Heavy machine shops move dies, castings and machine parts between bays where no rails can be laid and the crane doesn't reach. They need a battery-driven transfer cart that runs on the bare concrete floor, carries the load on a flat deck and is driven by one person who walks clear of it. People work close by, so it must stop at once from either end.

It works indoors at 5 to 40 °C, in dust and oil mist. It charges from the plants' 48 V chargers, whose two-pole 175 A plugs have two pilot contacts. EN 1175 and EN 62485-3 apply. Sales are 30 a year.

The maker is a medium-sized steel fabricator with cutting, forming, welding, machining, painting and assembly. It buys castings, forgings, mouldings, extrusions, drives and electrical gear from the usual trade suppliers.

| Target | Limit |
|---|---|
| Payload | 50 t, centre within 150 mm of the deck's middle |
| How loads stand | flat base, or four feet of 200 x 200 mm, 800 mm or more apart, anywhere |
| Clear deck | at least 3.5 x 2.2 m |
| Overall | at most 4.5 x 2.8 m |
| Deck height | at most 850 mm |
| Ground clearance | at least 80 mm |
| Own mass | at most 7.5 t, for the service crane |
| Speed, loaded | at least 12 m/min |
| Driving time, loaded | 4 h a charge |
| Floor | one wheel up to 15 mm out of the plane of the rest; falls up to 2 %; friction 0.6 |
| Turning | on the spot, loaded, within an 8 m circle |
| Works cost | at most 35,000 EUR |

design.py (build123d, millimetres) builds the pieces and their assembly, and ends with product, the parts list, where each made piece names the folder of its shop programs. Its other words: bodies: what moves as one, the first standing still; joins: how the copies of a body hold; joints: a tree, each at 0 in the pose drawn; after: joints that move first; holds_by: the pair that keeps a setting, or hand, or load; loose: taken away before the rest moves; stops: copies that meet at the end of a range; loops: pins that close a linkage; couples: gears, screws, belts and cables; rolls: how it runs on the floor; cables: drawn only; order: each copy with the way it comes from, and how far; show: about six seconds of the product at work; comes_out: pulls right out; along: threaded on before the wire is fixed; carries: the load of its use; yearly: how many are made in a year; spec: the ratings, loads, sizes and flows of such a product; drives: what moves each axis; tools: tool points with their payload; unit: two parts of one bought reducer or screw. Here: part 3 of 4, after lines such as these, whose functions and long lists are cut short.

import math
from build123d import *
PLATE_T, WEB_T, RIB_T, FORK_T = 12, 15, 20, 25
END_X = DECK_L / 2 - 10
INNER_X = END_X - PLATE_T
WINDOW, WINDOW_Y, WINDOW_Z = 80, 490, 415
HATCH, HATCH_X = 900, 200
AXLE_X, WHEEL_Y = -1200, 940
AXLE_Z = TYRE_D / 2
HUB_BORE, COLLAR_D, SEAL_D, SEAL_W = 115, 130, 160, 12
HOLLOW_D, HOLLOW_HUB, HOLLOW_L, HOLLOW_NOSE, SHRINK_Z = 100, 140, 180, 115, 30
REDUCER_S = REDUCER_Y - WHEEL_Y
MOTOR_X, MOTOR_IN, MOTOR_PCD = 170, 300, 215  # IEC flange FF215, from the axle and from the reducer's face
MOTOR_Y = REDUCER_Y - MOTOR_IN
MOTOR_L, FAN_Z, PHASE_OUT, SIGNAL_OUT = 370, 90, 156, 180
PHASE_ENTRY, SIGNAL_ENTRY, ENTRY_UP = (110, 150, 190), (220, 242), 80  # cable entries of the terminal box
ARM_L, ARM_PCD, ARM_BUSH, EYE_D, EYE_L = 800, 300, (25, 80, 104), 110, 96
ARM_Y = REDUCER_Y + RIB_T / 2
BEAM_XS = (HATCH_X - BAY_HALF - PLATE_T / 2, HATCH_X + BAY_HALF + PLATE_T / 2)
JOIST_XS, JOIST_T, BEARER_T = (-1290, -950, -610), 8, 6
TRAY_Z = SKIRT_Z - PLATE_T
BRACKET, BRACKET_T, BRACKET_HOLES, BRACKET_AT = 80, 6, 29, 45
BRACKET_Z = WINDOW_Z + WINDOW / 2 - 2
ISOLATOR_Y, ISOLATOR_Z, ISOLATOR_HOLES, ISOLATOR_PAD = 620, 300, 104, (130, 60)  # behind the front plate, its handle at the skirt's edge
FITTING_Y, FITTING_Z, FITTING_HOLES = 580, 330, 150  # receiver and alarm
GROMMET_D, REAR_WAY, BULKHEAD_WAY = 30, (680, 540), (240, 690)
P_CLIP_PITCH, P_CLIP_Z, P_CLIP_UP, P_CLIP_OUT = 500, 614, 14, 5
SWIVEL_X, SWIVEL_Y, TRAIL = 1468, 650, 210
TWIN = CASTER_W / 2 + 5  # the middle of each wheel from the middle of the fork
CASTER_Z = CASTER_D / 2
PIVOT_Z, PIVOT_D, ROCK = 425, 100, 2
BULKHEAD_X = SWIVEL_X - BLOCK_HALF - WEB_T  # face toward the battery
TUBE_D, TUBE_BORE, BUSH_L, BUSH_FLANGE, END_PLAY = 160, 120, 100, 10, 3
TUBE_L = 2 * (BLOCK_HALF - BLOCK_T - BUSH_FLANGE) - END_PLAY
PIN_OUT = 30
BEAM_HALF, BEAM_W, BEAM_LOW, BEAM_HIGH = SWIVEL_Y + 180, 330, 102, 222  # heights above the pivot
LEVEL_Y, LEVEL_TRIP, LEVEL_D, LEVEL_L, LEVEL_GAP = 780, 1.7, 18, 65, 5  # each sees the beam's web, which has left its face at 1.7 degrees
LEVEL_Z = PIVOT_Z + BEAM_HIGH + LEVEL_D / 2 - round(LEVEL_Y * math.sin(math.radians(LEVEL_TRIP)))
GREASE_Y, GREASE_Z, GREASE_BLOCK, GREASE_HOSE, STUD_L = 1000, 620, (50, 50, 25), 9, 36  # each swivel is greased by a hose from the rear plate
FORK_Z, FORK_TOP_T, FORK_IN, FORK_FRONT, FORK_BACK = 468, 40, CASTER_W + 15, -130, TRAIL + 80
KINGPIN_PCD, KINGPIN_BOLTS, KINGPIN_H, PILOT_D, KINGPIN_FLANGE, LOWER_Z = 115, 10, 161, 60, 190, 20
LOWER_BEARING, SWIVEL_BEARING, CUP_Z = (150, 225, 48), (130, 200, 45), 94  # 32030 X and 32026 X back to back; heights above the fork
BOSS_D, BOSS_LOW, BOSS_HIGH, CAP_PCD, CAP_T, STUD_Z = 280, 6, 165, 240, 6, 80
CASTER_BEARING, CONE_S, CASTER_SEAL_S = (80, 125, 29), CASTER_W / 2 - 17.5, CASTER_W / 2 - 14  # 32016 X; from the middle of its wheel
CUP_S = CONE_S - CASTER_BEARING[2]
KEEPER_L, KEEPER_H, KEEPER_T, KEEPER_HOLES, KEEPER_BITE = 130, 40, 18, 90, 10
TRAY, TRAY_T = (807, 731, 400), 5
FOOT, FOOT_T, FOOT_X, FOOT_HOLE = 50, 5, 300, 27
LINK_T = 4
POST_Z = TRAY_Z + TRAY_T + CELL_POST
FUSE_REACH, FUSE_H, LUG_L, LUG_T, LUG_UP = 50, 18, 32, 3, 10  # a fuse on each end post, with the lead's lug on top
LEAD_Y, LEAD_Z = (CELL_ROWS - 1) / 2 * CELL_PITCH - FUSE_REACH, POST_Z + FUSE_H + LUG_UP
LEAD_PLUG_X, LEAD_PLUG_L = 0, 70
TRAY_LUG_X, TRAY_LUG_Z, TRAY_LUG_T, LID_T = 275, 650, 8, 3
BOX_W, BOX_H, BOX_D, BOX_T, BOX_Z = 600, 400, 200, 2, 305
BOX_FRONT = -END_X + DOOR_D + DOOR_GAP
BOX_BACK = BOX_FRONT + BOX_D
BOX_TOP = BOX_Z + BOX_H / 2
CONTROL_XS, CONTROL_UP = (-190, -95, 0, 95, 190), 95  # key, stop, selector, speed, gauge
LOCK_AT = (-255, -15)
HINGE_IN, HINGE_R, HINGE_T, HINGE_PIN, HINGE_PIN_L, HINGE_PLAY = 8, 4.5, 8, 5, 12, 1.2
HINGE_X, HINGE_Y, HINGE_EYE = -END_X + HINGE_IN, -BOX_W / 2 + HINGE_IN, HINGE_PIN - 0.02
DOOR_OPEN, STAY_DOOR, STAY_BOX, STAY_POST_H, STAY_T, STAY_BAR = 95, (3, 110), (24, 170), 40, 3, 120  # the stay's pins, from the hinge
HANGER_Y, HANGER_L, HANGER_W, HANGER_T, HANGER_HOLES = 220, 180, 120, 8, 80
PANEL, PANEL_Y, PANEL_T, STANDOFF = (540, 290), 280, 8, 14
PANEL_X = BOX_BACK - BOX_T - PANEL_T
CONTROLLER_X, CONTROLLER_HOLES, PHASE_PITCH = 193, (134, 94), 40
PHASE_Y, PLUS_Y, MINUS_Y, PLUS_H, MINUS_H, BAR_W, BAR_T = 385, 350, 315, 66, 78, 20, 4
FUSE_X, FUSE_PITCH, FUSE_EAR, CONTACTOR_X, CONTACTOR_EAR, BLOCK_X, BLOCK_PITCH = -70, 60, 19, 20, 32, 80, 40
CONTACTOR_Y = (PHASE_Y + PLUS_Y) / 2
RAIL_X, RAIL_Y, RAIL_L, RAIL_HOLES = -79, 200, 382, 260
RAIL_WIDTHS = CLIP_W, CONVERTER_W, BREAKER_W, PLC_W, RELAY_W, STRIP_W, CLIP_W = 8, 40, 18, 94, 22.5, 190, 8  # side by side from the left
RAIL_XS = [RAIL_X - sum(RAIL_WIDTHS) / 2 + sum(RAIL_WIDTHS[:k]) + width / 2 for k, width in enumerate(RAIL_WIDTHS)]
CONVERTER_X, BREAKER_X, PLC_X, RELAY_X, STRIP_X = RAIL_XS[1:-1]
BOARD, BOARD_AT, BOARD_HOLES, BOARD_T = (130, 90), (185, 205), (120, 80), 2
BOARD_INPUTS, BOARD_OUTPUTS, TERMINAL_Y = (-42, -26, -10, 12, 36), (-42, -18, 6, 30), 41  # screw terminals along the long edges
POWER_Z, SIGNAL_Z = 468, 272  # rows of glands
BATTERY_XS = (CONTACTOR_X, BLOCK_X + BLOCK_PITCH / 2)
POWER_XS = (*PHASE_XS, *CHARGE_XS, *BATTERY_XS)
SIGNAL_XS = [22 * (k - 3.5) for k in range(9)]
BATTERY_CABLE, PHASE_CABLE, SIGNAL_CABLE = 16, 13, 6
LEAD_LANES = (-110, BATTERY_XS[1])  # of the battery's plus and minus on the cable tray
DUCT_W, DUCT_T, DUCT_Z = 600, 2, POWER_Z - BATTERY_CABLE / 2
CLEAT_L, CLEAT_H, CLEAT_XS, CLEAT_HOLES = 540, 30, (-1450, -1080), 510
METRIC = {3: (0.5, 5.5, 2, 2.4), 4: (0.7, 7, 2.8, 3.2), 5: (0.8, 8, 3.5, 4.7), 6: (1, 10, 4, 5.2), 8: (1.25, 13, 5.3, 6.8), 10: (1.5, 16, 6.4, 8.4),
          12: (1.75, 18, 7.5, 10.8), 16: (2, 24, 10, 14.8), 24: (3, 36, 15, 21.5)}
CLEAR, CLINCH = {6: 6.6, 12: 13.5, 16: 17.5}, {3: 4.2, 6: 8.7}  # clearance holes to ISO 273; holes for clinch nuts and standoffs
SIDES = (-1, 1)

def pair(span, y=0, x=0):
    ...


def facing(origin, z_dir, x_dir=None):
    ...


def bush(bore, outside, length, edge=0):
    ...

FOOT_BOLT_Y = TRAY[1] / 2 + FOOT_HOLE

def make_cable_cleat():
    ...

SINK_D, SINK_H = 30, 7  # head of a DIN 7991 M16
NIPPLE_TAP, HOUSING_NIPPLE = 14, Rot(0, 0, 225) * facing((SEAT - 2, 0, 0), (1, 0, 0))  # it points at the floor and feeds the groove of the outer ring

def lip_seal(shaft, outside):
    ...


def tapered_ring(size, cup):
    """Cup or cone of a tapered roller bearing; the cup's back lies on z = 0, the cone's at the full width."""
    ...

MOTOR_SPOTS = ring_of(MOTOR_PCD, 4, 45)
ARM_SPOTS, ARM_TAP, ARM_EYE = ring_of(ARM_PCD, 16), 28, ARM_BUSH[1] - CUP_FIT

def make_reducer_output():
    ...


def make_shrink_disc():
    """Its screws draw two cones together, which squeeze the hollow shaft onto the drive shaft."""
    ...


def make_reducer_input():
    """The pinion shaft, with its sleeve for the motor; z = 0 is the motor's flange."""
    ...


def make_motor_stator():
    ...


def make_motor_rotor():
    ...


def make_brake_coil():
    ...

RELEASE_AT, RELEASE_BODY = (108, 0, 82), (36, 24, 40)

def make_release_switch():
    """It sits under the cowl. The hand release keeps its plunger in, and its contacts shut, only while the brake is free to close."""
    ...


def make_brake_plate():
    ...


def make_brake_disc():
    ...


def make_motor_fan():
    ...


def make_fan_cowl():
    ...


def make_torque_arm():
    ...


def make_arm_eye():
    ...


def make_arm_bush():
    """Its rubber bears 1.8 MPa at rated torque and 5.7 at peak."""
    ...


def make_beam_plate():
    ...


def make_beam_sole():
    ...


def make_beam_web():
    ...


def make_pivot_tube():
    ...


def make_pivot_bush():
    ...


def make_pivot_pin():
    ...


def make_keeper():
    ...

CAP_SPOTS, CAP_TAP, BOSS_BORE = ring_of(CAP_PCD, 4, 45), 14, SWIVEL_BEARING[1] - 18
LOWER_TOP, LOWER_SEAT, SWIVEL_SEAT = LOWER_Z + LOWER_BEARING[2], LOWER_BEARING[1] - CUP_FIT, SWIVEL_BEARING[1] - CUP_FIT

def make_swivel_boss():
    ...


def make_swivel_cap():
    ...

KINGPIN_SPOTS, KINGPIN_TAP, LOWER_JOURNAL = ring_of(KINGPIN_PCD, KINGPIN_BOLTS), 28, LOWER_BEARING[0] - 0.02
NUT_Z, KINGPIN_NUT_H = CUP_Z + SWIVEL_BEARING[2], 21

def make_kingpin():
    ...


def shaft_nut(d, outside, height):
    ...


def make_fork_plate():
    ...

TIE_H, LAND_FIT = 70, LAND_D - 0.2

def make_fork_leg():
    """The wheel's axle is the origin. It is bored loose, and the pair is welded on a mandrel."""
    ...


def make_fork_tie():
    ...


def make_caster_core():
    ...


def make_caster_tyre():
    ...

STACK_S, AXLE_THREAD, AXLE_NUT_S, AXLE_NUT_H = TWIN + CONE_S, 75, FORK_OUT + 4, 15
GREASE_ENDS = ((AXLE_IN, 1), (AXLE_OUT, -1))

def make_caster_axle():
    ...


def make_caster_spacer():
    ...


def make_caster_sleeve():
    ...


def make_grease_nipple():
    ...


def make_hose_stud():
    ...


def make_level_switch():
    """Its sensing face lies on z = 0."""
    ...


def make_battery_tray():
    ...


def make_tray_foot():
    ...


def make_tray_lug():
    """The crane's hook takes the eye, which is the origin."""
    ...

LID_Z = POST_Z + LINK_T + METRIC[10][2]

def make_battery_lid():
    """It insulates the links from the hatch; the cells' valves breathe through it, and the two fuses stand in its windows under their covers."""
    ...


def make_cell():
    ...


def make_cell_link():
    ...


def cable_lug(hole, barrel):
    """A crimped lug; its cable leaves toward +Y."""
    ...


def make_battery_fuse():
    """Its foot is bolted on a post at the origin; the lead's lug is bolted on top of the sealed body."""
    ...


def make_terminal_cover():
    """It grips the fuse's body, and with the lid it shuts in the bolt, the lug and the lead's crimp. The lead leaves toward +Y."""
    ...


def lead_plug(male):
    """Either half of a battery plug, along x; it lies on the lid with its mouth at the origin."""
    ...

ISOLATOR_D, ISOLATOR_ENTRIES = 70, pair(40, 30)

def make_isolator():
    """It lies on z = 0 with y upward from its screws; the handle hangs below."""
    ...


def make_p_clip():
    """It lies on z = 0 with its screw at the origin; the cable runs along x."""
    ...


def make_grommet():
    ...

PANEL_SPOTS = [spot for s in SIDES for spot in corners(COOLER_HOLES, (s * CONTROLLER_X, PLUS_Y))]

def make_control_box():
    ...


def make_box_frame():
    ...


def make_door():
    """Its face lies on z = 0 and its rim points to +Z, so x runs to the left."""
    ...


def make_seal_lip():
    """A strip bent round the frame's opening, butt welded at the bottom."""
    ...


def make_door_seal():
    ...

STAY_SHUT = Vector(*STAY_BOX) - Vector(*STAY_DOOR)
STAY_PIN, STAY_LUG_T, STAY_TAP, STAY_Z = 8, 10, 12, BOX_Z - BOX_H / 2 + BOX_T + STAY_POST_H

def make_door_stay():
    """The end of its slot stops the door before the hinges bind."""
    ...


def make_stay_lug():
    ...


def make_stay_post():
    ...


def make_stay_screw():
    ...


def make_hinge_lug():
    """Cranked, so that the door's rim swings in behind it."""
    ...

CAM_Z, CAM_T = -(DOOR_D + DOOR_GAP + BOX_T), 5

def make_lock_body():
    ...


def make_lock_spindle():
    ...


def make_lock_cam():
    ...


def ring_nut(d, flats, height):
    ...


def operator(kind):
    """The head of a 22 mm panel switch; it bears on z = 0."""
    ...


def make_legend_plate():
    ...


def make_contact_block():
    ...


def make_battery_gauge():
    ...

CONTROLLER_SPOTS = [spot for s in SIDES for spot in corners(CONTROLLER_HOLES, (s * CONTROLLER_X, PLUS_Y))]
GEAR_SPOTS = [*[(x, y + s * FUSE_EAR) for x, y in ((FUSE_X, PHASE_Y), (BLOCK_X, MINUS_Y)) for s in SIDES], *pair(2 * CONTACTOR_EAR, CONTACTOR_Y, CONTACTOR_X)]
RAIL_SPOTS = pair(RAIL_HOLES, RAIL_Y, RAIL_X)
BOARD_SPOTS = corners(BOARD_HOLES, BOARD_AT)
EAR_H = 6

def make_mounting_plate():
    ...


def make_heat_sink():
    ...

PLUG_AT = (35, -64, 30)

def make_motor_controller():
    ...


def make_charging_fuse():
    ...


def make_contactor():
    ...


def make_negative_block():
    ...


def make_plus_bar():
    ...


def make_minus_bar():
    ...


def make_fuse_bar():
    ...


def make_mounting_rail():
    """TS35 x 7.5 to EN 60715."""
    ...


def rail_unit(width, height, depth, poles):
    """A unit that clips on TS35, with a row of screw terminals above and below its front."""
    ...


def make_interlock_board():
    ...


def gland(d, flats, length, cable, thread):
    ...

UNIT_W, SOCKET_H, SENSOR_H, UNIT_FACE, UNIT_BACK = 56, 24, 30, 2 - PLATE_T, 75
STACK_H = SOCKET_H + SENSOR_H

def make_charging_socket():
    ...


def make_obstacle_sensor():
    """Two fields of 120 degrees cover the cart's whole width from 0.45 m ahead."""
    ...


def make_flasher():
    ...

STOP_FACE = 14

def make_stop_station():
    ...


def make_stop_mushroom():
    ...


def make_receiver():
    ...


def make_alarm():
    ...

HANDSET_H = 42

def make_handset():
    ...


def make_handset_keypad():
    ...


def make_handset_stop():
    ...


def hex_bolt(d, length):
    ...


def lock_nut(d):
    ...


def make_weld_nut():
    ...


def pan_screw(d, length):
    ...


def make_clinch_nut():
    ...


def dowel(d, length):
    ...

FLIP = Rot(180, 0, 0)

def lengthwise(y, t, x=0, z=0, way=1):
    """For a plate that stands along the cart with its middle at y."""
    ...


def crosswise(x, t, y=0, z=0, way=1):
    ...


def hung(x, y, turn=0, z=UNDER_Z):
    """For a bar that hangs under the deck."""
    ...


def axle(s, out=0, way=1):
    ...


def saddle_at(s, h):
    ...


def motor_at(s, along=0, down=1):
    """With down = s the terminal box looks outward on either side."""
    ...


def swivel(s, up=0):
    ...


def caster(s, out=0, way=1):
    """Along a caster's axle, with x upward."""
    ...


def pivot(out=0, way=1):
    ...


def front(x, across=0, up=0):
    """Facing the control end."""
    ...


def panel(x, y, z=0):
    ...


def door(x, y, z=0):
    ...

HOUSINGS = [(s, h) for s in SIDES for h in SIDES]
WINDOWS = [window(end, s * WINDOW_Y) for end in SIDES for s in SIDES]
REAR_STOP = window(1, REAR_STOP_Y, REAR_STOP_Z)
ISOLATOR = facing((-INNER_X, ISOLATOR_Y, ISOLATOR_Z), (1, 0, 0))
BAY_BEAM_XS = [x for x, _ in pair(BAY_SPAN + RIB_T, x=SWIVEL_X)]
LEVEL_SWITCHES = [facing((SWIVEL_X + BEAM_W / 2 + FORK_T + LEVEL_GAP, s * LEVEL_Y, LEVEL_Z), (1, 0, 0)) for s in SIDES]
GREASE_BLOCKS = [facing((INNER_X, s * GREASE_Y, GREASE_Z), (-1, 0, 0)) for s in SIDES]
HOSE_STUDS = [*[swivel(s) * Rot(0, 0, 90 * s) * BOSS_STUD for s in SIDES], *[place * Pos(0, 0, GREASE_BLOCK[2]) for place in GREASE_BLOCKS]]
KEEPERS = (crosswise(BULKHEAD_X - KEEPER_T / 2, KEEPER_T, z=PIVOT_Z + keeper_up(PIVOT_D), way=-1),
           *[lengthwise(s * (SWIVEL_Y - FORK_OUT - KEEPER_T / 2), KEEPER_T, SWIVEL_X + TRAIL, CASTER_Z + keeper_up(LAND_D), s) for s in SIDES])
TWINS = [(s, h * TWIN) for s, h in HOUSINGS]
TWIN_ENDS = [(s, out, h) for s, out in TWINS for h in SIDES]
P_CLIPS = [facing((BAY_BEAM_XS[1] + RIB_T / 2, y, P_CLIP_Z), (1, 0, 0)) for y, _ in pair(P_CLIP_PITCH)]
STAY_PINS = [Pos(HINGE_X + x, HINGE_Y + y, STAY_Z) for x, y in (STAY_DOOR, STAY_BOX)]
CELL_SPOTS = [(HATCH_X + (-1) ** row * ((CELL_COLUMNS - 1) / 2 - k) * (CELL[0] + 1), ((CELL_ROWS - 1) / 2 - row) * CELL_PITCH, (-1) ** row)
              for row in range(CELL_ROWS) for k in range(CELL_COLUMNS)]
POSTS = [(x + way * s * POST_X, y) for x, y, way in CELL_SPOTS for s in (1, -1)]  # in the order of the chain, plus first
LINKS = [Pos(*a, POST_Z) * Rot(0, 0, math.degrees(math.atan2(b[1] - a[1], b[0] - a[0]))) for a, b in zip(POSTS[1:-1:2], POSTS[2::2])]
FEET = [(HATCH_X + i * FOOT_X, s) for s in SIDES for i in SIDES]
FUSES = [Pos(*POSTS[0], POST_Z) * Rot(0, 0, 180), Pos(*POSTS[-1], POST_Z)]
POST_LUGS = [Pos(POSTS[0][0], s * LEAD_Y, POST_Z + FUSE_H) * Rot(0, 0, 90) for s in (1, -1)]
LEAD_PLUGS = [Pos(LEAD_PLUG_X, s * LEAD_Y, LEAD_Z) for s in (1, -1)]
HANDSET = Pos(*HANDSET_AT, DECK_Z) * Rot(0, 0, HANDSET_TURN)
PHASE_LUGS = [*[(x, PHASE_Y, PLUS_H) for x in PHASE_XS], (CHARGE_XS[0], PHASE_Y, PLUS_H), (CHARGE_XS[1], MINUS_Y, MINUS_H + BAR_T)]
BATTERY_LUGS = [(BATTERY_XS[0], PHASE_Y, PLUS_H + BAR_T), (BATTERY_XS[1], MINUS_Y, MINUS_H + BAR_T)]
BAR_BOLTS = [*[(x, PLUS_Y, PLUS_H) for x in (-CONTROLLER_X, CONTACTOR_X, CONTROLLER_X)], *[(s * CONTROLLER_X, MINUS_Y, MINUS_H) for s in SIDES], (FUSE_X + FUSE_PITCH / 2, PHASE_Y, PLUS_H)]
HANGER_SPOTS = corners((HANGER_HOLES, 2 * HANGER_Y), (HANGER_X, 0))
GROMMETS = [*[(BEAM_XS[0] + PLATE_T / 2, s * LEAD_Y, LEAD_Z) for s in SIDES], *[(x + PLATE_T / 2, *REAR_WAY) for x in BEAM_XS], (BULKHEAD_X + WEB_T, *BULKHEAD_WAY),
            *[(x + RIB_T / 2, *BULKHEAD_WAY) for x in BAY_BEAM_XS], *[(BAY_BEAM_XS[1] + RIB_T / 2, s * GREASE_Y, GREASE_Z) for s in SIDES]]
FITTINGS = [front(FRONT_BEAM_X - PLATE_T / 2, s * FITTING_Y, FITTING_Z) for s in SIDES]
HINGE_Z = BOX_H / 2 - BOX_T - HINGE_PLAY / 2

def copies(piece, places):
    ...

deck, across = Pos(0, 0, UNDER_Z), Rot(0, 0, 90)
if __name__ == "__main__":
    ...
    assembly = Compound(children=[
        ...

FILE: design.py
        *copies(make_reducer_output(), [axle(s, REDUCER_S) for s in SIDES]),  # Reducer output
        *copies(make_reducer_input(), [motor_at(s) for s in SIDES]),  # Reducer input
        *copies(make_shrink_disc(), [axle(s, REDUCER_S + SHRINK_Z) for s in SIDES]),  # Shrink disc
        *copies(make_motor_stator(), [motor_at(s, down=s) for s in SIDES]),  # Motor stator
        *copies(make_motor_rotor(), [motor_at(s) for s in SIDES]),  # Motor rotor
        *copies(make_brake_coil(), [motor_at(s, MOTOR_L) for s in SIDES]),  # Brake coil
        *copies(make_brake_plate(), [motor_at(s, MOTOR_L) for s in SIDES]),  # Brake pressure plate
        *copies(make_brake_disc(), [motor_at(s, MOTOR_L) for s in SIDES]),  # Brake disc
        *copies(make_motor_fan(), [motor_at(s, MOTOR_L) for s in SIDES]),  # Motor fan
        *copies(make_fan_cowl(), [motor_at(s, MOTOR_L) for s in SIDES]),  # Fan cowl
        *copies(make_release_switch(), [motor_at(s, MOTOR_L) for s in SIDES]),  # Brake release switch
        *copies(hex_bolt(12, 35), [motor_at(s, 16) * Pos(*spot) for s in SIDES for spot in MOTOR_SPOTS]),  # Motor bolt
        *copies(make_torque_arm(), [axle(s, REDUCER_S) for s in SIDES]),  # Torque arm
        *copies(make_arm_eye(), [axle(s, ARM_Y - EYE_L / 2 - WHEEL_Y) * Pos(ARM_L, 0) for s in SIDES]),  # Arm eye
        *copies(hex_bolt(16, 45), [axle(s, REDUCER_S + RIB_T) * Pos(*spot) for s in SIDES for spot in ARM_SPOTS]),  # Arm bolt
        *copies(make_arm_bush(), [axle(s, ARM_Y - WHEEL_Y) * Pos(ARM_L, 0) for s in SIDES]),  # Arm bush
        *copies(hex_bolt(24, 170), [axle(s, ARM_Y - ARM_BUSH[2] / 2 - WEB_T - WHEEL_Y, -1) * Pos(ARM_L, 0) for s in SIDES]),  # Clevis bolt
        *copies(lock_nut(24), [axle(s, ARM_Y + ARM_BUSH[2] / 2 + WEB_T - WHEEL_Y) * Pos(ARM_L, 0) for s in SIDES]),  # Clevis nut

        Pos(SWIVEL_X, 0, PIVOT_Z + BEAM_HIGH - RIB_T) * across * make_beam_plate(),  # Beam plate-1
        Pos(SWIVEL_X, 0, PIVOT_Z + BEAM_LOW) * across * make_beam_sole(),  # Beam sole-1
        *copies(make_beam_web(), [crosswise(SWIVEL_X + s * (BEAM_W + FORK_T) / 2, FORK_T, z=PIVOT_Z) for s in SIDES]),  # Beam web
        pivot() * Rot(0, 0, 180) * make_pivot_tube(),  # Pivot tube-1
        *copies(make_pivot_bush(), [pivot(s * TUBE_L / 2, s) for s in SIDES]),  # Pivot bush
        pivot(BULKHEAD_X - PIN_OUT - SWIVEL_X) * make_pivot_pin(),  # Pivot pin-1
        *copies(make_keeper(), KEEPERS),  # Keeper
        *copies(hex_bolt(12, 30), [place * Pos(*spot, KEEPER_T) for place in KEEPERS for spot in pair(KEEPER_HOLES)]),  # Keeper bolt, thread lock
        *copies(make_swivel_boss(), [swivel(s) * Rot(0, 0, 90 * s) for s in SIDES]),  # Swivel boss
        *copies(make_swivel_cap(), [swivel(s, BOSS_HIGH) for s in SIDES]),  # Swivel cap
        *copies(hex_bolt(8, 16), [swivel(s, BOSS_HIGH + CAP_T) * Pos(*spot) for s in SIDES for spot in CAP_SPOTS]),  # Cap bolt
        *copies(tapered_ring(LOWER_BEARING, True), [swivel(s, LOWER_TOP) * FLIP for s in SIDES]),  # Lower bearing cup
        *copies(tapered_ring(LOWER_BEARING, False), [swivel(s, LOWER_TOP) * FLIP for s in SIDES]),  # Lower bearing cone
        *copies(lip_seal(KINGPIN_FLANGE, LOWER_BEARING[1]), [swivel(s, BOSS_LOW + SEAL_W) * FLIP for s in SIDES]),  # Swivel seal
        *copies(tapered_ring(SWIVEL_BEARING, True), [swivel(s, CUP_Z) for s in SIDES]),  # Swivel bearing cup
        *copies(tapered_ring(SWIVEL_BEARING, False), [swivel(s, CUP_Z) for s in SIDES]),  # Swivel bearing cone
        *copies(make_kingpin(), [swivel(s) for s in SIDES]),  # Kingpin
        *copies(shaft_nut(SWIVEL_BEARING[0], 165, KINGPIN_NUT_H), [swivel(s, NUT_Z) for s in SIDES]),  # Kingpin lock nut
        *copies(hex_bolt(16, 65), [swivel(s, -FORK_TOP_T) * Pos(*spot) * FLIP for s in SIDES for spot in KINGPIN_SPOTS]),  # Kingpin bolt, thread lock
        *copies(make_fork_plate(), [swivel(s, -FORK_TOP_T) for s in SIDES]),  # Fork plate
        *copies(make_fork_leg(), [lengthwise(s * (SWIVEL_Y + h * (FORK_IN + FORK_T / 2)), FORK_T, SWIVEL_X + TRAIL, CASTER_Z) for s, h in HOUSINGS]),  # Fork leg
        *copies(make_fork_tie(), [hung(SWIVEL_X + FORK_FRONT + RIB_T / 2, s * SWIVEL_Y, 90, FORK_Z) for s in SIDES]),  # Fork tie
        *copies(make_caster_axle(), [caster(s) for s in SIDES]),  # Caster axle
        *copies(make_caster_core(), [caster(*at) for at in TWINS]),  # Caster core
        *copies(make_caster_tyre(), [caster(*at) for at in TWINS]),  # Caster tyre
        *copies(tapered_ring(CASTER_BEARING, True), [caster(s, out + h * CUP_S, h) for s, out, h in TWIN_ENDS]),  # Caster bearing cup
        *copies(tapered_ring(CASTER_BEARING, False), [caster(s, out + h * CUP_S, h) for s, out, h in TWIN_ENDS]),  # Caster bearing cone
        *copies(lip_seal(LAND_FIT, CASTER_BEARING[1]), [caster(s, out + h * CASTER_SEAL_S, h) for s, out, h in TWIN_ENDS]),  # Caster seal
        *copies(make_caster_spacer(), [caster(s, CONE_S - TWIN) for s in SIDES]),  # Caster spacer
        *copies(make_caster_sleeve(), [caster(s, STACK_S) for s in SIDES]),  # Caster sleeve
        *copies(shaft_nut(AXLE_THREAD, 98, AXLE_NUT_H), [caster(s, AXLE_NUT_S) for s in SIDES]),  # Axle lock nut
        *copies(make_grease_nipple(), [Pos(SWIVEL_X, 0, PIVOT_Z - TUBE_D / 2) * FLIP, *[place * FLIP for place in GREASE_BLOCKS], *[caster(s, end, -way) for s in SIDES for end, way in GREASE_ENDS], *[saddle_at(*at) * HOUSING_NIPPLE * Pos(0, 0, 0.3) for at in HOUSINGS]]),  # Grease nipple
        *copies(make_hose_stud(), HOSE_STUDS),  # Hose stud
        *copies(make_level_switch(), LEVEL_SWITCHES),  # Level switch
        *copies(ring_nut(LEVEL_D, 24, 4), [facing((BAY_BEAM_XS[1] + RIB_T / 2, s * LEVEL_Y, LEVEL_Z), (1, 0, 0)) for s in SIDES]),  # Level switch nut

        Pos(HATCH_X, 0, TRAY_Z) * make_battery_tray(),  # Battery tray-1
        *copies(make_tray_foot(), [Pos(x, s * TRAY[1] / 2, TRAY_Z) * Rot(0, 0, 90 - 90 * s) for x, s in FEET]),  # Tray foot
        *copies(hex_bolt(12, 25), [Pos(x, s * FOOT_BOLT_Y, TRAY_Z + FOOT_T) for x, s in FEET]),  # Tray bolt
        *copies(make_weld_nut(), [Pos(x, s * FOOT_BOLT_Y, TRAY_Z - BEARER_T) * FLIP for x, s in FEET]),  # Tray nut
        *copies(make_cell(), [Pos(x, y, TRAY_Z + TRAY_T) * Rot(0, 0, 90 - 90 * way) for x, y, way in CELL_SPOTS]),  # Battery cell
        *copies(make_cell_link(), LINKS),  # Cell link
        *copies(make_battery_fuse(), FUSES),  # Battery fuse
        *copies(cable_lug(10.5, 20), POST_LUGS),  # Post lug
        *copies(hex_bolt(10, 20), [*[Pos(*post, POST_Z + (LUG_T if post in (POSTS[0], POSTS[-1]) else LINK_T)) for post in POSTS], *[place * Pos(0, 0, LUG_T) for place in POST_LUGS]]),  # Post bolt
        Pos(HATCH_X, 0, LID_Z) * make_battery_lid(),  # Battery lid-1
        *copies(make_terminal_cover(), POST_LUGS),  # Terminal cover
        *copies(lead_plug(False), LEAD_PLUGS),  # Battery socket
        *copies(lead_plug(True), [place * Rot(0, 0, 180) for place in LEAD_PLUGS]),  # Battery plug
        *copies(make_tray_lug(), [lengthwise(s * (TRAY[1] + TRAY_LUG_T) / 2, TRAY_LUG_T, HATCH_X + i * TRAY_LUG_X, TRAY_LUG_Z) for s in SIDES for i in SIDES]),  # Tray lug
        ISOLATOR * Pos(0, 0, WEB_T) * make_isolator(),  # Battery isolator-1
        *copies(pan_screw(6, 16), [ISOLATOR * Pos(*spot, WEB_T + EAR_H) for spot in pair(ISOLATOR_HOLES)]),  # Isolator screw
        *copies(make_p_clip(), P_CLIPS),  # Cable clip
        *copies(pan_screw(5, 12), [place * Pos(0, 0, 1.6) for place in P_CLIPS]),  # Clip screw
        *copies(make_grommet(), [facing(at, (1, 0, 0)) for at in GROMMETS]),  # Grommet
        *copies(make_cable_cleat(), [crosswise(x, RIB_T, z=DUCT_Z) for x in CLEAT_XS]),  # Cable cleat
        *copies(hex_bolt(6, 20), [Pos(x, s * CLEAT_HOLES / 2, DUCT_Z - DUCT_T) * FLIP for x in CLEAT_XS for s in SIDES]),  # Cleat bolt

        front(BOX_BACK, 0, BOX_Z) * make_control_box(),  # Control box-1
        front(BOX_FRONT + BOX_T, 0, BOX_Z) * make_box_frame(),  # Box frame-1
        front(BOX_FRONT, 0, BOX_Z) * make_seal_lip(),  # Seal lip-1
        STAY_PINS[1] * Pos(0, 0, -STAY_POST_H) * across * make_stay_post(),  # Stay post-1
        STAY_PINS[0] * Pos(0, 0, -STAY_LUG_T) * across * make_stay_lug(),  # Stay lug-1
        STAY_PINS[0] * Pos(0, 0, 0.5) * Rot(0, 0, math.degrees(math.atan2(STAY_SHUT.Y, STAY_SHUT.X))) * make_door_stay(),  # Door stay-1

        *copies(make_stay_screw(), STAY_PINS),  # Stay screw, thread lock
        *copies(make_clinch_nut(), [Pos(*spot, BOX_TOP - BOX_T) * FLIP for spot in HANGER_SPOTS]),  # Clinch nut
        *copies(hex_bolt(6, 16), [Pos(*spot, BOX_TOP + HANGER_T) for spot in HANGER_SPOTS]),  # Box bolt
        *copies(make_hinge_lug(), [Pos(HINGE_X, HINGE_Y, BOX_Z + s * (HINGE_Z - HINGE_T / 2) - HINGE_T / 2) for s in SIDES]),  # Hinge lug
        *copies(dowel(HINGE_PIN, HINGE_PIN_L), [Pos(HINGE_X, HINGE_Y, BOX_Z + s * (HINGE_Z - HINGE_T + HINGE_PIN_L / 2) - HINGE_PIN_L / 2) for s in SIDES]),  # Hinge pin
        crosswise(-END_X, 0, z=BOX_Z) * make_door(),  # Door-1
        crosswise(-END_X + BOX_T, 0, z=BOX_Z) * make_door_seal(),  # Door seal-1
        door(*LOCK_AT) * make_lock_body(),  # Lock body-1
        door(*LOCK_AT) * make_lock_spindle(),  # Lock spindle-1
        door(*LOCK_AT, -BOX_T) * FLIP * ring_nut(19, 24, 4),  # Lock nut-1
        door(*LOCK_AT, CAM_Z - CAM_T) * make_lock_cam(),  # Lock cam-1
        door(*LOCK_AT, CAM_Z - CAM_T) * FLIP * pan_screw(5, 8),  # Cam screw, thread lock-1
        *copies(make_legend_plate(), [door(x, CONTROL_UP) for x in CONTROL_XS[:3]]),  # Legend plate
        door(CONTROL_XS[0], CONTROL_UP, 1) * operator("key"),  # Key switch-1
        door(CONTROL_XS[1], CONTROL_UP, 1) * operator("stop"),  # Emergency stop button-1
        door(CONTROL_XS[2], CONTROL_UP, 1) * operator("selector"),  # Selector switch-1
        door(CONTROL_XS[3], CONTROL_UP) * operator("knob"),  # Speed knob-1
        *copies(make_contact_block(), [door(x, CONTROL_UP, -BOX_T) for x in CONTROL_XS[:3]]),  # Switch block
        door(CONTROL_XS[3], CONTROL_UP, -BOX_T) * FLIP * ring_nut(22, 27, 5),  # Knob nut-1
        door(CONTROL_XS[4], CONTROL_UP) * make_battery_gauge(),  # Battery gauge-1
        door(CONTROL_XS[4], CONTROL_UP, -BOX_T) * FLIP * bush(52, 62, 8),  # Gauge ring-1
        *copies(make_heat_sink(), [front(BOX_BACK, s * CONTROLLER_X, PLUS_Y) * FLIP for s in SIDES]),  # Heat sink
        panel(0, 0, -PANEL_T) * make_mounting_plate(),  # Mounting plate-1
        *copies(pan_screw(6, 20), [panel(*spot) for spot in PANEL_SPOTS]),  # Plate screw
        *copies(make_motor_controller(), [panel(s * CONTROLLER_X, PLUS_Y) for s in SIDES]),  # Motor controller
        panel(FUSE_X, PHASE_Y) * make_charging_fuse(),  # Charging fuse-1
        panel(CONTACTOR_X, CONTACTOR_Y) * make_contactor(),  # Main contactor-1
        panel(BLOCK_X, MINUS_Y) * make_negative_block(),  # Negative block-1
        *copies(pan_screw(5, 12), [panel(*spot, EAR_H) for spot in CONTROLLER_SPOTS + GEAR_SPOTS]),  # Unit screw
        panel(0, PLUS_Y, PLUS_H) * make_plus_bar(),  # Plus bar-1
        panel(0, MINUS_Y, MINUS_H) * make_minus_bar(),  # Minus bar-1
        panel(0, PHASE_Y, PLUS_H) * make_fuse_bar(),  # Fuse bar-1
        *copies(cable_lug(8.4, 14), [panel(*at) for at in PHASE_LUGS]),  # Phase lug
        *copies(cable_lug(8.4, 20), [panel(*at) for at in BATTERY_LUGS]),  # Battery lug
        *copies(hex_bolt(8, 16), [*[panel(x, y, z + LUG_T) for x, y, z in PHASE_LUGS + BATTERY_LUGS], *[panel(x, y, z + BAR_T) for x, y, z in BAR_BOLTS]]),  # Terminal bolt, thread lock
        panel(RAIL_X, RAIL_Y) * make_mounting_rail(),  # Mounting rail-1
        *copies(pan_screw(5, 8), [panel(*spot, 1) for spot in RAIL_SPOTS]),  # Rail screw
        panel(CONVERTER_X, RAIL_Y) * rail_unit(CONVERTER_W, 90, 100, 4),  # Converter-1
        panel(BREAKER_X, RAIL_Y) * rail_unit(BREAKER_W, 90, 72, 1),  # Control breaker-1
        panel(PLC_X, RAIL_Y) * rail_unit(PLC_W, 90, 62, 12),  # PLC-1
        panel(RELAY_X, RAIL_Y) * rail_unit(RELAY_W, 90, 110, 4),  # Safety relay-1
        panel(STRIP_X, RAIL_Y) * rail_unit(STRIP_W, 50, 52, 32),  # Terminal strip-1
        *copies(rail_unit(CLIP_W, 46, 36, 1), [panel(x, RAIL_Y) for x in (RAIL_XS[0], RAIL_XS[-1])]),  # End clip
        *copies(bush(3, CLINCH[3], STANDOFF), [panel(*spot, -PANEL_T) for spot in BOARD_SPOTS]),  # Board standoff
        panel(*BOARD_AT, STANDOFF - PANEL_T) * make_interlock_board(),  # Interlock board-1
        *copies(pan_screw(3, 8), [panel(*spot, STANDOFF - PANEL_T + BOARD_T) for spot in BOARD_SPOTS]),  # Board screw
        *copies(gland(25, 30, 30, BATTERY_CABLE, 9), [front(BOX_BACK, x, POWER_Z) * FLIP for x in POWER_XS]),  # Power gland
        *copies(ring_nut(25, 32, 5), [front(BOX_BACK - BOX_T, x, POWER_Z) for x in POWER_XS]),  # Power gland nut
        *copies(gland(12, 15, 22, SIGNAL_CABLE, 8), [front(BOX_BACK, x, SIGNAL_Z) * FLIP for x in SIGNAL_XS]),  # Signal gland
        *copies(ring_nut(12, 17, 4), [front(BOX_BACK - BOX_T, x, SIGNAL_Z) for x in SIGNAL_XS]),  # Signal gland nut

        WINDOWS[0] * make_charging_socket(),  # Charging socket-1
        *copies(make_flasher(), WINDOWS[1:]),  # Flasher
        *copies(make_obstacle_sensor(), [place * Pos(0, 0, -SOCKET_H) for place in WINDOWS]),  # Obstacle sensor
        REAR_STOP * make_stop_station(),  # Rear stop station-1
        REAR_STOP * facing((0, STOP_FACE, -STACK_H / 2), (0, -1, 0)) * make_stop_mushroom(),  # Rear stop button-1
        *copies(pan_screw(5, 60), [place * Pos(*spot, -STACK_H) * FLIP for place in (*WINDOWS, REAR_STOP) for spot in pair(BRACKET_HOLES, BRACKET_AT)]),  # Sensor screw
        FITTINGS[0] * make_receiver(),  # Radio receiver-1
        FITTINGS[1] * make_alarm(),  # Travel alarm-1
        *copies(pan_screw(6, 16), [place * Pos(*spot, EAR_H) for place in FITTINGS for spot in pair(FITTING_HOLES)]),  # Fitting screw
        HANDSET * make_handset(),  # Radio handset-1
        HANDSET * Pos(0, 0, HANDSET_H) * make_handset_keypad(),  # Handset keypad-1
        HANDSET * Pos(-39, 0, HANDSET_H) * make_handset_stop(),  # Handset stop button-1
    ])


# Wiring.
def cable(d, finish, *way, on=()):
    """Straight runs from corner to corner, with round bends; on names the moving bodies that the first corners lie on."""
    way, through = [Vector(p) for p in way], []
    legs = [(b - a) for a, b in zip(way, way[1:])]
    for k, corner in enumerate(way):
        before, after = legs[max(k - 1, 0)].normalized(), legs[min(k, len(legs) - 1)].normalized()
        reach = min(4 * d, 50) * math.tan(math.radians(before.get_angle(after)) / 2)
        for spot, heading in [(corner - before * reach, before), (corner + after * reach, after)][:2 if reach > 0.01 else 1]:
            through.append([on[k] if k < len(on) else "frame", [round(v, 2) for v in spot], [round(v, 4) for v in heading]])
    return {"d": d, "finish": finish, "through": through}


def on_panel(x, y, z):
    return PANEL_X - z, -x, y


def from_lug(x, y, z):
    """Up from a lug, and back toward its gland."""
    return on_panel(x, y + LUG_L, z + LUG_UP), on_panel(x, POWER_Z, z + LUG_UP)


def from_strip(k):
    return on_panel(SIGNAL_XS[k], RAIL_Y + 25, 26), on_panel(SIGNAL_XS[k], SIGNAL_Z, 26)


RISER_X, SIGNAL_RISER_X, LANE_Z = -1695, -1675, DUCT_Z + SIGNAL_CABLE / 2 + 1


def onto_tray(k):
    return *from_strip(k), (SIGNAL_RISER_X, -SIGNAL_XS[k], SIGNAL_Z), (SIGNAL_RISER_X, -SIGNAL_XS[k], LANE_Z)


def into_motor(x, y, z, out):
    """Across to the terminal box on its side, and down into the entry."""
    y = math.copysign(MOTOR_Y + out, y)
    return (x, y, z), (x, y, AXLE_Z + ENTRY_UP)


def phase_cable(lug, entry):
    y, x = -lug[0], AXLE_X + MOTOR_X + entry
    return cable(PHASE_CABLE, "orange rubber", *from_lug(*lug), (x, y, POWER_Z), *into_motor(x, y, POWER_Z, PHASE_OUT))


def motor_signal(k, entry):
    y, x, z = -SIGNAL_XS[k], AXLE_X + MOTOR_X + entry, POWER_Z + 24
    return cable(SIGNAL_CABLE, "grey plastic", *onto_tray(k), (x - 200, y, LANE_Z), (x - 80, y, z), (x, y, z), *into_motor(x, y, z, SIGNAL_OUT))


def to_battery(lane, s):
    """Off the tray, up through the cross beam and into the plug."""
    return (-620, -lane, POWER_Z), (-360, s * LEAD_Y, LEAD_Z), (LEAD_PLUG_X - LEAD_PLUG_L, s * LEAD_Y, LEAD_Z)


def from_isolator(k, x, z):
    """Out of an entry, and up."""
    entry = (ISOLATOR * Pos(*ISOLATOR_ENTRIES[k], WEB_T + ISOLATOR_D + 15)).position
    return entry, (x, entry.Y, entry.Z), (x, entry.Y, z)


def behind(place, across, down, out=0):
    """At the back of a unit that hangs under a window bracket."""
    return (place * Pos(across, UNIT_BACK + out, -down)).position


def jumper(place):
    """From a flasher to the sensor under it."""
    return cable(3, "grey plastic", *[behind(place, 0, down, out) for down, out in ((SOCKET_H / 2, 0), (SOCKET_H / 2, 18), (SENSOR_DOWN, 18), (SENSOR_DOWN, 0))])


def charge_cable(lug, finish, y, z):
    socket_z = BRACKET_Z - SOCKET_H / 2
    return cable(PHASE_CABLE, finish, *from_lug(*lug), (RISER_X, -lug[0], POWER_Z), (RISER_X, -lug[0], z), (RISER_X, y, z), (-1820, y, socket_z), (UNIT_BACK - INNER_X, y, socket_z))


def door_cable(k, *end):
    """From a control along the door to the hinge, where it hangs in a loop."""
    x, y, z, out = -END_X + 36, -CONTROL_XS[k], BOX_Z + 10 + 6 * k, 118 + 6 * k
    start = (x, y, BOX_Z + CONTROL_UP - (20, 20, 20, 10.5, 26)[k])
    return cable(4, "grey plastic", start, (x, y, z), (x, -245, z), on_panel(245, 125, out + 20), on_panel(end[0][0], 125, out - 30), *[on_panel(*p) for p in end], on=["door"] * 3)


def release_cable(s):
    """From the switch under the cowl, up into the terminal box, where it joins the brake's cable."""
    start, x, y = (motor_at(s, MOTOR_L) * Pos(*RELEASE_AT) * Pos(6, s * RELEASE_BODY[1] / 2)).position, AXLE_X + MOTOR_X + SIGNAL_ENTRY[0], s * (MOTOR_Y + SIGNAL_OUT)
    return cable(5, "grey plastic", start, (start.X, y, start.Z), (x, y, start.Z), (x, y, AXLE_Z - ENTRY_UP))


def level_cable(k, *way):
    start = (LEVEL_SWITCHES[k] * Pos(0, 0, LEVEL_L)).position
    return cable(4, "grey plastic", start, start + Vector(90, 0, 0), *way)


def grease_hose(k, s):
    """Out of the beam's open end, round in a slack bow, and through the bay beam to the rear plate."""
    start, end = ((HOSE_STUDS[n] * Pos(0, 0, STUD_L)).position for n in (k, k + 2))
    bow = s * (GREASE_Y + 70)
    return cable(GREASE_HOSE, "black rubber", start, (start.X, bow, start.Z), (start.X + 90, bow, GREASE_Z), (start.X + 160, end.Y, GREASE_Z), end, on=["levelling beam"])


def loom(d, finish, *way):
    return cable(d, finish, *[on_panel(*p) for p in way])


SENSOR_DOWN = SOCKET_H + SENSOR_H / 2
SENSOR_Z, FLASHER_Z = BRACKET_Z - SENSOR_DOWN, BRACKET_Z - SOCKET_H / 2
UNIT_TOP, UNIT_FOOT, BOARD_FOOT, BOARD_HEAD, BOARD_Z = RAIL_Y + 45, RAIL_Y - 45, BOARD_AT[1] - TERMINAL_Y, BOARD_AT[1] + TERMINAL_Y, STANDOFF - PANEL_T + BOARD_T + 4
CLIP_X, CLIP_Z, REAR_X = BAY_BEAM_XS[1] + RIB_T / 2 + P_CLIP_OUT, P_CLIP_Z - P_CLIP_UP, INNER_X - UNIT_BACK - 30
# 48 V, 260 A rated: cells > 315 A fuse on the post > plug > isolator > contactor > plus bar > both controllers, back by the minus bar, a plug and a second fuse; 70 mm2.
#   Each controller feeds its motor by three phases of 35 mm2 (130 A rated; 400 A for some seconds, at a crawl, when the battery gives less than its rated current).
# 48 V, 60 A: charging socket > 100 A fuse > the contactor's battery side, back by the minus bar; 35 mm2. The isolator leaves socket and box dead.
#   The charger's plug bridges the socket's pilot contacts, and K3 on the board then cuts the feed of the contactor's coil and of both brakes (EN 1175).
# 48 V, 4 A: the contactor's battery side > control breaker > key switch > converter, gauge and the controllers' logic, which precharges them. With the key off nothing draws.
# 24 V, 6 A: converter > terminal strip > safety relay, PLC, receiver, obstacle sensors, level switches and interlock board; 125 W are drawn.
# Stop chain, two channels: door's stop button > rear stop button > both brake release switches, by four cores of each brake's cable
#   > the receiver's stop relays, which drop with the handset's button or a lost link > safety relay. So it can't be started with a brake latched open.
#   Its force-guided contacts lie in series in the feed of the contactor's coil and of both brakes, and give the controllers their enable and the PLC its signal.
#   It stays off until the handset's start key is pressed and let go, with the contactor's mirror contact closed. The PLC then waits for a new travel command.
#   Receiver, sensors, level switches, selector and speed knob are inputs of the PLC, which switches K1 (brakes) and K2 (sounder and flashers) on the board.
#   It travels only while both level switches are shut.
#   Its commands and the Hall sensors reach the controllers' plugs by the strip. One 12-core cable serves the rear units and the level switches, which are looped through.
CABLES = [
    *[cable(BATTERY_CABLE, finish, (POSTS[0][0] - LUG_L, s * LEAD_Y, LEAD_Z), (LEAD_PLUG_X + LEAD_PLUG_L, s * LEAD_Y, LEAD_Z)) for s, finish in ((1, "red rubber"), (-1, "black rubber"))],
    cable(BATTERY_CABLE, "red rubber", *from_isolator(0, -1780, 505), (-1690, 200, 505), (-1570, -LEAD_LANES[0], 500), (-1490, -LEAD_LANES[0], POWER_Z), *to_battery(LEAD_LANES[0], 1)),
    cable(BATTERY_CABLE, "red rubber", *from_isolator(1, -1755, 570), (-1755, 140, 570), (-1688, -BATTERY_XS[0], 570), (-1688, -BATTERY_XS[0], POWER_Z), *from_lug(*BATTERY_LUGS[0])[::-1]),
    cable(BATTERY_CABLE, "black rubber", *from_lug(*BATTERY_LUGS[1]), *to_battery(LEAD_LANES[1], -1)),
    *[phase_cable(lug, entry) for lug, entry in zip(PHASE_LUGS, PHASE_ENTRY + PHASE_ENTRY[::-1])],
    charge_cable(PHASE_LUGS[6], "red rubber", -WINDOW_Y - 13, 600),
    charge_cable(PHASE_LUGS[7], "black rubber", -WINDOW_Y + 13, 570),
    *[motor_signal(k, entry) for k, entry in zip((0, 1, 7, 6), SIGNAL_ENTRY * 2)],  # brakes and Hall sensors
    *[release_cable(s) for s in SIDES],
    cable(5, "grey plastic", *from_strip(8), (-1720, -SIGNAL_XS[8], SIGNAL_Z), (-1720, -SIGNAL_XS[8], 228), (-1720, -360, 228), (-1845, -360, 520), (-1845, -WINDOW_Y, 520),
          (-1845, -WINDOW_Y, FLASHER_Z), behind(WINDOWS[0], 0, SOCKET_H / 2)),  # pilot contacts
    level_cable(0, (REAR_X, -18 - WINDOW_Y, LEVEL_Z), behind(WINDOWS[2], -18, SOCKET_H / 2, 30), behind(WINDOWS[2], -18, SOCKET_H / 2)),
    level_cable(1, behind(REAR_STOP, 18, 12, 40), behind(REAR_STOP, 18, 12)),
    *[grease_hose(k, s) for k, s in enumerate(SIDES)],
    cable(SIGNAL_CABLE, "grey plastic", *onto_tray(2), (-480, -SIGNAL_XS[2], LANE_Z), (-480, 320, LANE_Z), (-480, *REAR_WAY), (BEAM_XS[1] + 50, *REAR_WAY), (BULKHEAD_X - 50, *BULKHEAD_WAY),
          (REAR_X - 25, *BULKHEAD_WAY), (REAR_X - 25, WINDOW_Y - 18, BULKHEAD_WAY[1]), (REAR_X - 25, WINDOW_Y - 18, FLASHER_Z), behind(WINDOWS[3], -18, SOCKET_H / 2)),
    cable(SIGNAL_CABLE, "grey plastic", behind(WINDOWS[3], 18, SOCKET_H / 2), behind(WINDOWS[3], 18, SOCKET_H / 2, 30), (REAR_X, WINDOW_Y + 18, behind(REAR_STOP, 0, STACK_H / 2).Z),
          behind(REAR_STOP, 0, STACK_H / 2, 30), behind(REAR_STOP, 0, STACK_H / 2)),
    cable(SIGNAL_CABLE, "grey plastic", behind(WINDOWS[3], -18, SENSOR_DOWN), behind(WINDOWS[3], -18, SENSOR_DOWN, 30), (REAR_X, 410, SENSOR_Z + 30), (REAR_X, 410, CLIP_Z), (CLIP_X, 320, CLIP_Z),
          (CLIP_X, -320, CLIP_Z), (REAR_X, 18 - WINDOW_Y, CLIP_Z), behind(WINDOWS[2], 18, SOCKET_H / 2, 30), behind(WINDOWS[2], 18, SOCKET_H / 2)),
    *[jumper(place) for place in WINDOWS[1:]],
    cable(SIGNAL_CABLE, "grey plastic", *from_strip(3), (-1675, -SIGNAL_XS[3], SIGNAL_Z), (-1675, 380, SIGNAL_Z), behind(WINDOWS[1], 18, SENSOR_DOWN, 80), behind(WINDOWS[1], 18, SENSOR_DOWN)),
    cable(SIGNAL_CABLE, "grey plastic", (-1670, 55 - FITTING_Y, FITTING_Z), (-1670, -WINDOW_Y, FITTING_Z), behind(WINDOWS[0], 0, SENSOR_DOWN, 80), behind(WINDOWS[0], 0, SENSOR_DOWN)),
    cable(SIGNAL_CABLE, "grey plastic", *from_strip(4), (-1662, -SIGNAL_XS[4], SIGNAL_Z), (-1662, FITTING_Y - 20, SIGNAL_Z - 16), (-1662, FITTING_Y - 20, FITTING_Z - 40)),
    cable(SIGNAL_CABLE, "grey plastic", *from_strip(5), (-1670, -SIGNAL_XS[5], SIGNAL_Z), (-1670, -FITTING_Y, SIGNAL_Z - 30), (-1670, -FITTING_Y, FITTING_Z - 55)),
    loom(3, "red plastic", (FUSE_X + FUSE_PITCH / 2, PHASE_Y, PLUS_H + BAR_T + METRIC[8][2]), (FUSE_X + FUSE_PITCH / 2, PHASE_Y, 105), (BREAKER_X, 275, 105), (BREAKER_X, 275, 45), (BREAKER_X, UNIT_TOP, 45)),
    loom(3, "red plastic", (-58, RAIL_Y - 25, 14), (-58, 132, 14), (CONVERTER_X + 12, 132, 14), (CONVERTER_X + 12, UNIT_FOOT, 14)),
    loom(6, "grey plastic", (RELAY_X, UNIT_FOOT, 70), (RELAY_X, 118, 70), (-38, 112, 26), (-38, RAIL_Y - 25, 26)),
    loom(3, "grey plastic", (0, CONTACTOR_Y - 31, 34), (0, RAIL_Y + 25, 34)),  # mirror contact
    loom(3, "black plastic", (-CONTROLLER_X, MINUS_Y, MINUS_H + BAR_T + METRIC[8][2]), (-CONTROLLER_X, MINUS_Y, 112), (CONVERTER_X, 275, 112), (CONVERTER_X, 275, 70), (CONVERTER_X, UNIT_TOP, 70)),
    loom(5, "blue plastic", (CONVERTER_X, UNIT_FOOT, 70), (CONVERTER_X, 120, 70), (-50, 120, 26), (-50, RAIL_Y - 25, 26)),
    loom(6, "grey plastic", (PLC_X, UNIT_FOOT, 26), (PLC_X, 128, 26), (-80, 128, 26), (-80, RAIL_Y - 25, 26)),
    loom(3, "red plastic", (BREAKER_X, UNIT_FOOT, 30), (BREAKER_X, 136, 30), (-65, 136, 34), (-65, RAIL_Y - 25, 34)),
    *[loom(6, "grey plastic", (x, RAIL_Y + 25, 36), (x, 256, 44), (PLUG_AT[0] + s * CONTROLLER_X, 256, 44), (PLUG_AT[0] + s * CONTROLLER_X, PLUS_Y + PLUG_AT[1], PLUG_AT[2])) for s, x in zip(SIDES, (-66, 44))],
    *[loom(5, "blue plastic", (x, RAIL_Y - 25, 26), (x, y, 26), (BOARD_AT[0] + at, y, BOARD_Z), (BOARD_AT[0] + at, BOARD_FOOT, BOARD_Z)) for x, y, at in zip((98, 88, 76, 64, 52), (143, 136, 129, 122, 115), BOARD_INPUTS)],
    loom(4, "blue plastic", (BOARD_AT[0] + BOARD_OUTPUTS[0], BOARD_HEAD, BOARD_Z), (BOARD_AT[0] + BOARD_OUTPUTS[0], 288, BOARD_Z), (CONTACTOR_X, 296, 30), (CONTACTOR_X, CONTACTOR_Y - 31, 30)),
    *[loom(4, "blue plastic", (BOARD_AT[0] + at, BOARD_HEAD, BOARD_Z), (BOARD_AT[0] + at, y, BOARD_Z), (x, y - 12, 34), (x, RAIL_Y + 25, 34)) for x, y, at in zip((92, 86, 66), (268, 275, 282), BOARD_OUTPUTS[1:])],
    *[door_cable(k, (x, 135, 26), (x, RAIL_Y - 25, 26)) for k, x in enumerate((40, 25, 10, -5, -20))],
    cable(3, "black fabric", *[(HANDSET * Pos(*p)).position for p in ((-100, 0, 20), (-115, 0, 20), (-130, 0, 2), (-165, 10, 2))]),  # wrist strap
]


# The product.
def of(piece, *numbers):
    return [f"{piece}-{k}" for k in numbers]


def every(piece, count):
    return of(piece, *range(1, count + 1))


def share(k, **counts):
    """The k-th share of the copies of each piece: k = 0 is the right side (-y), 1 the left."""
    return [f"{piece.replace('__', ', ').replace('_', ' ')}-{k * n + i + 1}" for piece, n in counts.items() for i in range(n)]


def joined(how, firsts, seconds):
    """Each of the firsts to its share of the seconds, in their order."""
    count = max(len(firsts), len(seconds))
    return [[firsts[k * len(firsts) // count], seconds[k * len(seconds) // count], how] for k in range(count)]


def put(names, way=None, travel=200):
    return {"put": names, "from": list(way), "travel": travel} if way else {"put": names}


def steer(names, *moves):
    return {"put": names, "path": [list(move) for move in moves]}


def thread(d, start, end, male=False, pitch=None):
    return {"male": male, "d": d, "pitch": pitch or METRIC[d][0], "from": list(start), "to": list(end)}


def axial(d, z0, z1, male=False, pitch=None, at=(0, 0)):
    return thread(d, (*at, z0), (*at, z1), male, pitch)


def made(material, finish, *names):
    return {name: {"folder": name.lower().replace(" ", "_"), "material": material, "finish": finish} for name in names}


def bought(name, finish, grams, material="steel", threads=None):
    return {"bought": name, "finish": finish, "material": material, "grams": grams, **({"threads": threads} if threads else {})}


def posts(studs):
    return [axial(8, top, top - 16, at=(x, y)) for x, y, top in studs]


UP, DOWN, AHEAD, BEHIND = (0, 0, 1), (0, 0, -1), (-1, 0, 0), (1, 0, 0)
YELLOW, BLACK, RED, GREY = "#f7a600 paint", "#1c1c1c paint", "#9c1c1c paint", "#c9ccc4 paint"
S235, S355, DC01, C45, CRMO, CAST = "mild steel S235", "structural steel S355", "steel DC01", "steel C45", "alloy steel 42CrMo4", "cast steel"
MOTOR = "brushless traction motor 48 V 5.5 kW 1500 rpm 35 N m, 110 N m peak, with Hall encoder and 24 V spring brake 32 N m with latching hand release and release switch, flange FF215"
REDUCER = "bevel-planetary reducer, ratio 200, 20000 N m, hollow shaft 100 with shrink disc"
BATTERY_PLUG = "single-pole latching battery connector 350 A, for 70 mm2"
STOP_STATION = "emergency stop station, two opening contacts 24 V 3 A, IP65"
HANDSET_NAME = "radio handset F21, eight keys and stop button"
PIECES = {
    **made(S235, YELLOW, "Front plate", "Rear plate", "Side plate", "Inner web", "Saddle", "Doubler", "Saddle rib", "Lifting lug", "Outrigger", "Fascia", "Front beam",
           "Bulkhead", "Diaphragm", "Girder flange", "Beam flange", "Bay flange", "Hatch stiffener", "Hatch ledge", "Rock stop", "Bearer",
           "Grease block", "Isolator pad", "Arch tie", "Clevis lug", "Window bracket", "Box hanger", "Cable tray"),
    **made(S355, YELLOW, "Deck plate", "Cross beam", "Vented beam", "Joist", "Bay beam", "Hatch plate", "Hatch rib", "Pivot block", "Beam plate", "Beam sole", "Beam web", "Pivot tube", "Swivel boss"),
    **made(S355, BLACK, "Blind cover", "Seal cover", "Torque arm", "Arm eye", "Fork plate", "Fork leg", "Fork tie"),
    **made(S235, BLACK, "Battery tray", "Tray foot", "Tray lug", "Swivel cap", "Keeper"),
    **made(CAST, RED, "Drive core"),
    **made(CAST, BLACK, "Bearing housing", "Caster core"),
    **made(CRMO, "steel", "Drive shaft", "Kingpin", "Pivot pin", "Caster axle"),
    **made(C45, "blackened steel", "Wheel spacer", "Reducer spacer", "Shaft end plate", "Caster spacer", "Caster sleeve"),
    **made(S235, "steel", "Housing shim"),
    **made("phosphor bronze", "bronze", "Pivot bush"),
    **made(DC01, GREY, "Control box", "Box frame", "Door"),
    **made(S235, GREY, "Hinge lug", "Seal lip", "Stay lug", "Stay post"),
    **made(S235, "zinc steel", "Door stay"),
    **made("PP", "#d8d8d0 plastic", "Battery lid"),
    **made("aluminium 5052-H32", "aluminium", "Mounting plate"),
    **made("aluminium 5052-H32", "#27403f paint", "Name plate", "Rating plate"),
    **made("copper", "tin", "Cell link"),
    **made("copper", "copper", "Plus bar", "Minus bar", "Fuse bar"),
    **made("acetal (POM)", "black plastic", "Cable cleat"),
    **made("foam", "black rubber", "Door seal"),
    **made("FR4", "green", "Interlock board"),
    **made(S355, YELLOW, "Pivot rib", "Lifting block"),
    **{name: {"bought": size} for name, size in {
        "Cover bolt": "ISO4017 M12x30", "Housing bolt": "ISO4017 M24x100", "Housing washer": "ISO7089 M24", "Housing nut": "ISO4032 M24", "Motor bolt": "ISO4017 M12x35",
        "Arm bolt": "ISO4017 M16x45", "Clevis bolt": "ISO4017 M24x170", "Clevis nut": "ISO7040 M24", "Keeper bolt, thread lock": "ISO4017 M12x30", "Cap bolt": "ISO4017 M8x16",
        "Kingpin bolt, thread lock": "ISO4017 M16x65", "Tray bolt": "ISO4017 M12x25", "Post bolt": "ISO4017 M10x20", "Isolator screw": "ISO7045 M6x16", "Clip screw": "ISO7045 M5x12",
        "Cleat bolt": "ISO4017 M6x20", "Clinch nut": "CLINCH M6", "Box bolt": "ISO4017 M6x16", "Hinge pin": "ISO2338 5x12", "Cam screw, thread lock": "ISO7045 M5x8",
        "Plate screw": "ISO7045 M6x20", "Unit screw": "ISO7045 M5x12", "Terminal bolt, thread lock": "ISO4017 M8x16", "Rail screw": "ISO7045 M5x8",
        "Board standoff": "STANDOFF M3x14", "Board screw": "ISO7045 M3x8", "Signal gland": "GLAND M12", "Sensor screw": "ISO7045 M5x60",
        "Fitting screw": "ISO7045 M6x16"}.items()},
    "Eye bolt": bought("eye bolt DIN 580 M12", "zinc steel", 180, threads=[axial(12, 0, -20, True)]),
    "Drive tyre": bought("press-on tyre 560/250-470, polyurethane 95 Shore A on a steel band", "#6f6f55 plastic", 42000, "polyurethane"),
    "Caster tyre": bought("press-on tyre 450/160-370, polyurethane 95 Shore A on a steel band", "#4c4c3a plastic", 19400, "polyurethane"),
    "Wheel key": bought("parallel key DIN 6885 A 32x18x200", "steel", 870),
    "Tray nut": bought("hexagon weld nut DIN 929 M12", "steel", 14, threads=[axial(12, 0, 10)]),
    "End screw, thread lock": bought("countersunk socket screw DIN 7991 M16x40", "blackened steel", 70, threads=[axial(16, -SINK_H, -40, True)]),
    "Wheel bearing outer ring": bought("spherical roller bearing 23222, 110x200x69.8", "steel", 3600),
    "Wheel bearing inner ring": bought("spherical roller bearing 23222, 110x200x69.8", "steel", 6200),
    "Shaft seal": bought("lip seal 130x160x12", "black rubber", 120, "rubber NBR"),
    "Caster seal": bought("lip seal 100x125x12", "black rubber", 80, "rubber NBR"),
    "Swivel seal": bought("lip seal 190x225x12", "black rubber", 210, "rubber NBR"),
    "Reducer case": bought(REDUCER, "#3d5a78 paint", 105000, "cast iron", [
        *[thread(12, (MOTOR_X, y, z - MOTOR_IN), (MOTOR_X - 22, y, z - MOTOR_IN)) for y, z in MOTOR_SPOTS], *[axial(16, 0, -ARM_TAP, at=spot) for spot in ARM_SPOTS]]),
    "Reducer output": bought(REDUCER, "steel", 36000),
    "Shrink disc": bought(REDUCER, "blackened steel", 11000),
    "Reducer input": bought(REDUCER, "steel", 2500),
    "Motor stator": bought(MOTOR, "#3d5a78 paint", 47000),
    "Motor rotor": bought(MOTOR, "steel", 16000),
    "Brake coil": bought(MOTOR, "zinc steel", 4300),
    "Brake pressure plate": bought(MOTOR, "steel", 1100),
    "Brake disc": bought(MOTOR, "#6b4a32 plastic", 500),
    "Motor fan": bought(MOTOR, "black plastic", 120, "PA6"),
    "Fan cowl": bought(MOTOR, "#3d5a78 paint", 1000),
    "Brake release switch": bought(MOTOR, "#f2c500 plastic", 60, "PBT-GF30"),
    "Arm bush": bought("bonded bush 25x80x104, with steel sleeves", "zinc steel", 1500),
    "Lower bearing cup": bought("tapered roller bearing 32030 X, 150x225x48", "steel", 1900),
    "Lower bearing cone": bought("tapered roller bearing 32030 X, 150x225x48", "steel", 4500),
    "Swivel bearing cup": bought("tapered roller bearing 32026 X, 130x200x45", "steel", 1500),
    "Swivel bearing cone": bought("tapered roller bearing 32026 X, 130x200x45", "steel", 3450),
    "Caster bearing cup": bought("tapered roller bearing 32016 X, 80x125x29", "steel", 400),
    "Caster bearing cone": bought("tapered roller bearing 32016 X, 80x125x29", "steel", 880),
    "Kingpin lock nut": bought("self-locking shaft nut M130x2", "steel", 1250, threads=[axial(SWIVEL_BEARING[0], 0, KINGPIN_NUT_H, pitch=2)]),
    "Axle lock nut": bought("self-locking shaft nut M75x2", "steel", 360, threads=[axial(AXLE_THREAD, 0, AXLE_NUT_H, pitch=2)]),
    "Stay screw, thread lock": bought("shoulder screw DIN 923 M6x4", "zinc steel", 7, threads=[axial(6, 0, -9, True)]),
    "Cable clip": bought("cushioned P-clip 6 mm, for M5", "zinc steel", 5),
    "Battery fuse": bought("sealed terminal fuse 315 A 80 V, ignition protected, M10", "black plastic", 120, "PA6-GF30 V0", [axial(10, FUSE_H, FUSE_H - 20, at=(0, FUSE_REACH))]),
    "Terminal cover": bought("insulating push-on cover for a terminal fuse with a 70 mm2 lug", "black rubber", 20, "rubber EPDM"),
    "Battery socket": bought(BATTERY_PLUG, "#303030 plastic", 130, "PA6-GF30 V0"),
    "Battery plug": bought(BATTERY_PLUG, "#e8741c plastic", 150, "PA6-GF30 V0"),
    "Grease nipple": bought("grease nipple DIN 71412 A M12", "zinc steel", 12, threads=[axial(12, 0, -5.5, True)]),
    "Hose stud": bought("hose stud M12 with sleeve, for high-pressure grease hose 9 x 4", "zinc steel", 30, threads=[axial(12, 0, -8, True)]),
    "Level switch": bought("inductive proximity switch M18x1, 24 V, closing, quasi-flush, range 12 mm, IP67", "chrome", 70, "brass", [axial(LEVEL_D, 0, LEVEL_L - 10, True, 1)]),
    "Level switch nut": bought("lock nut M18x1", "chrome", 6, "brass", [axial(LEVEL_D, 0, 4, pitch=1)]),
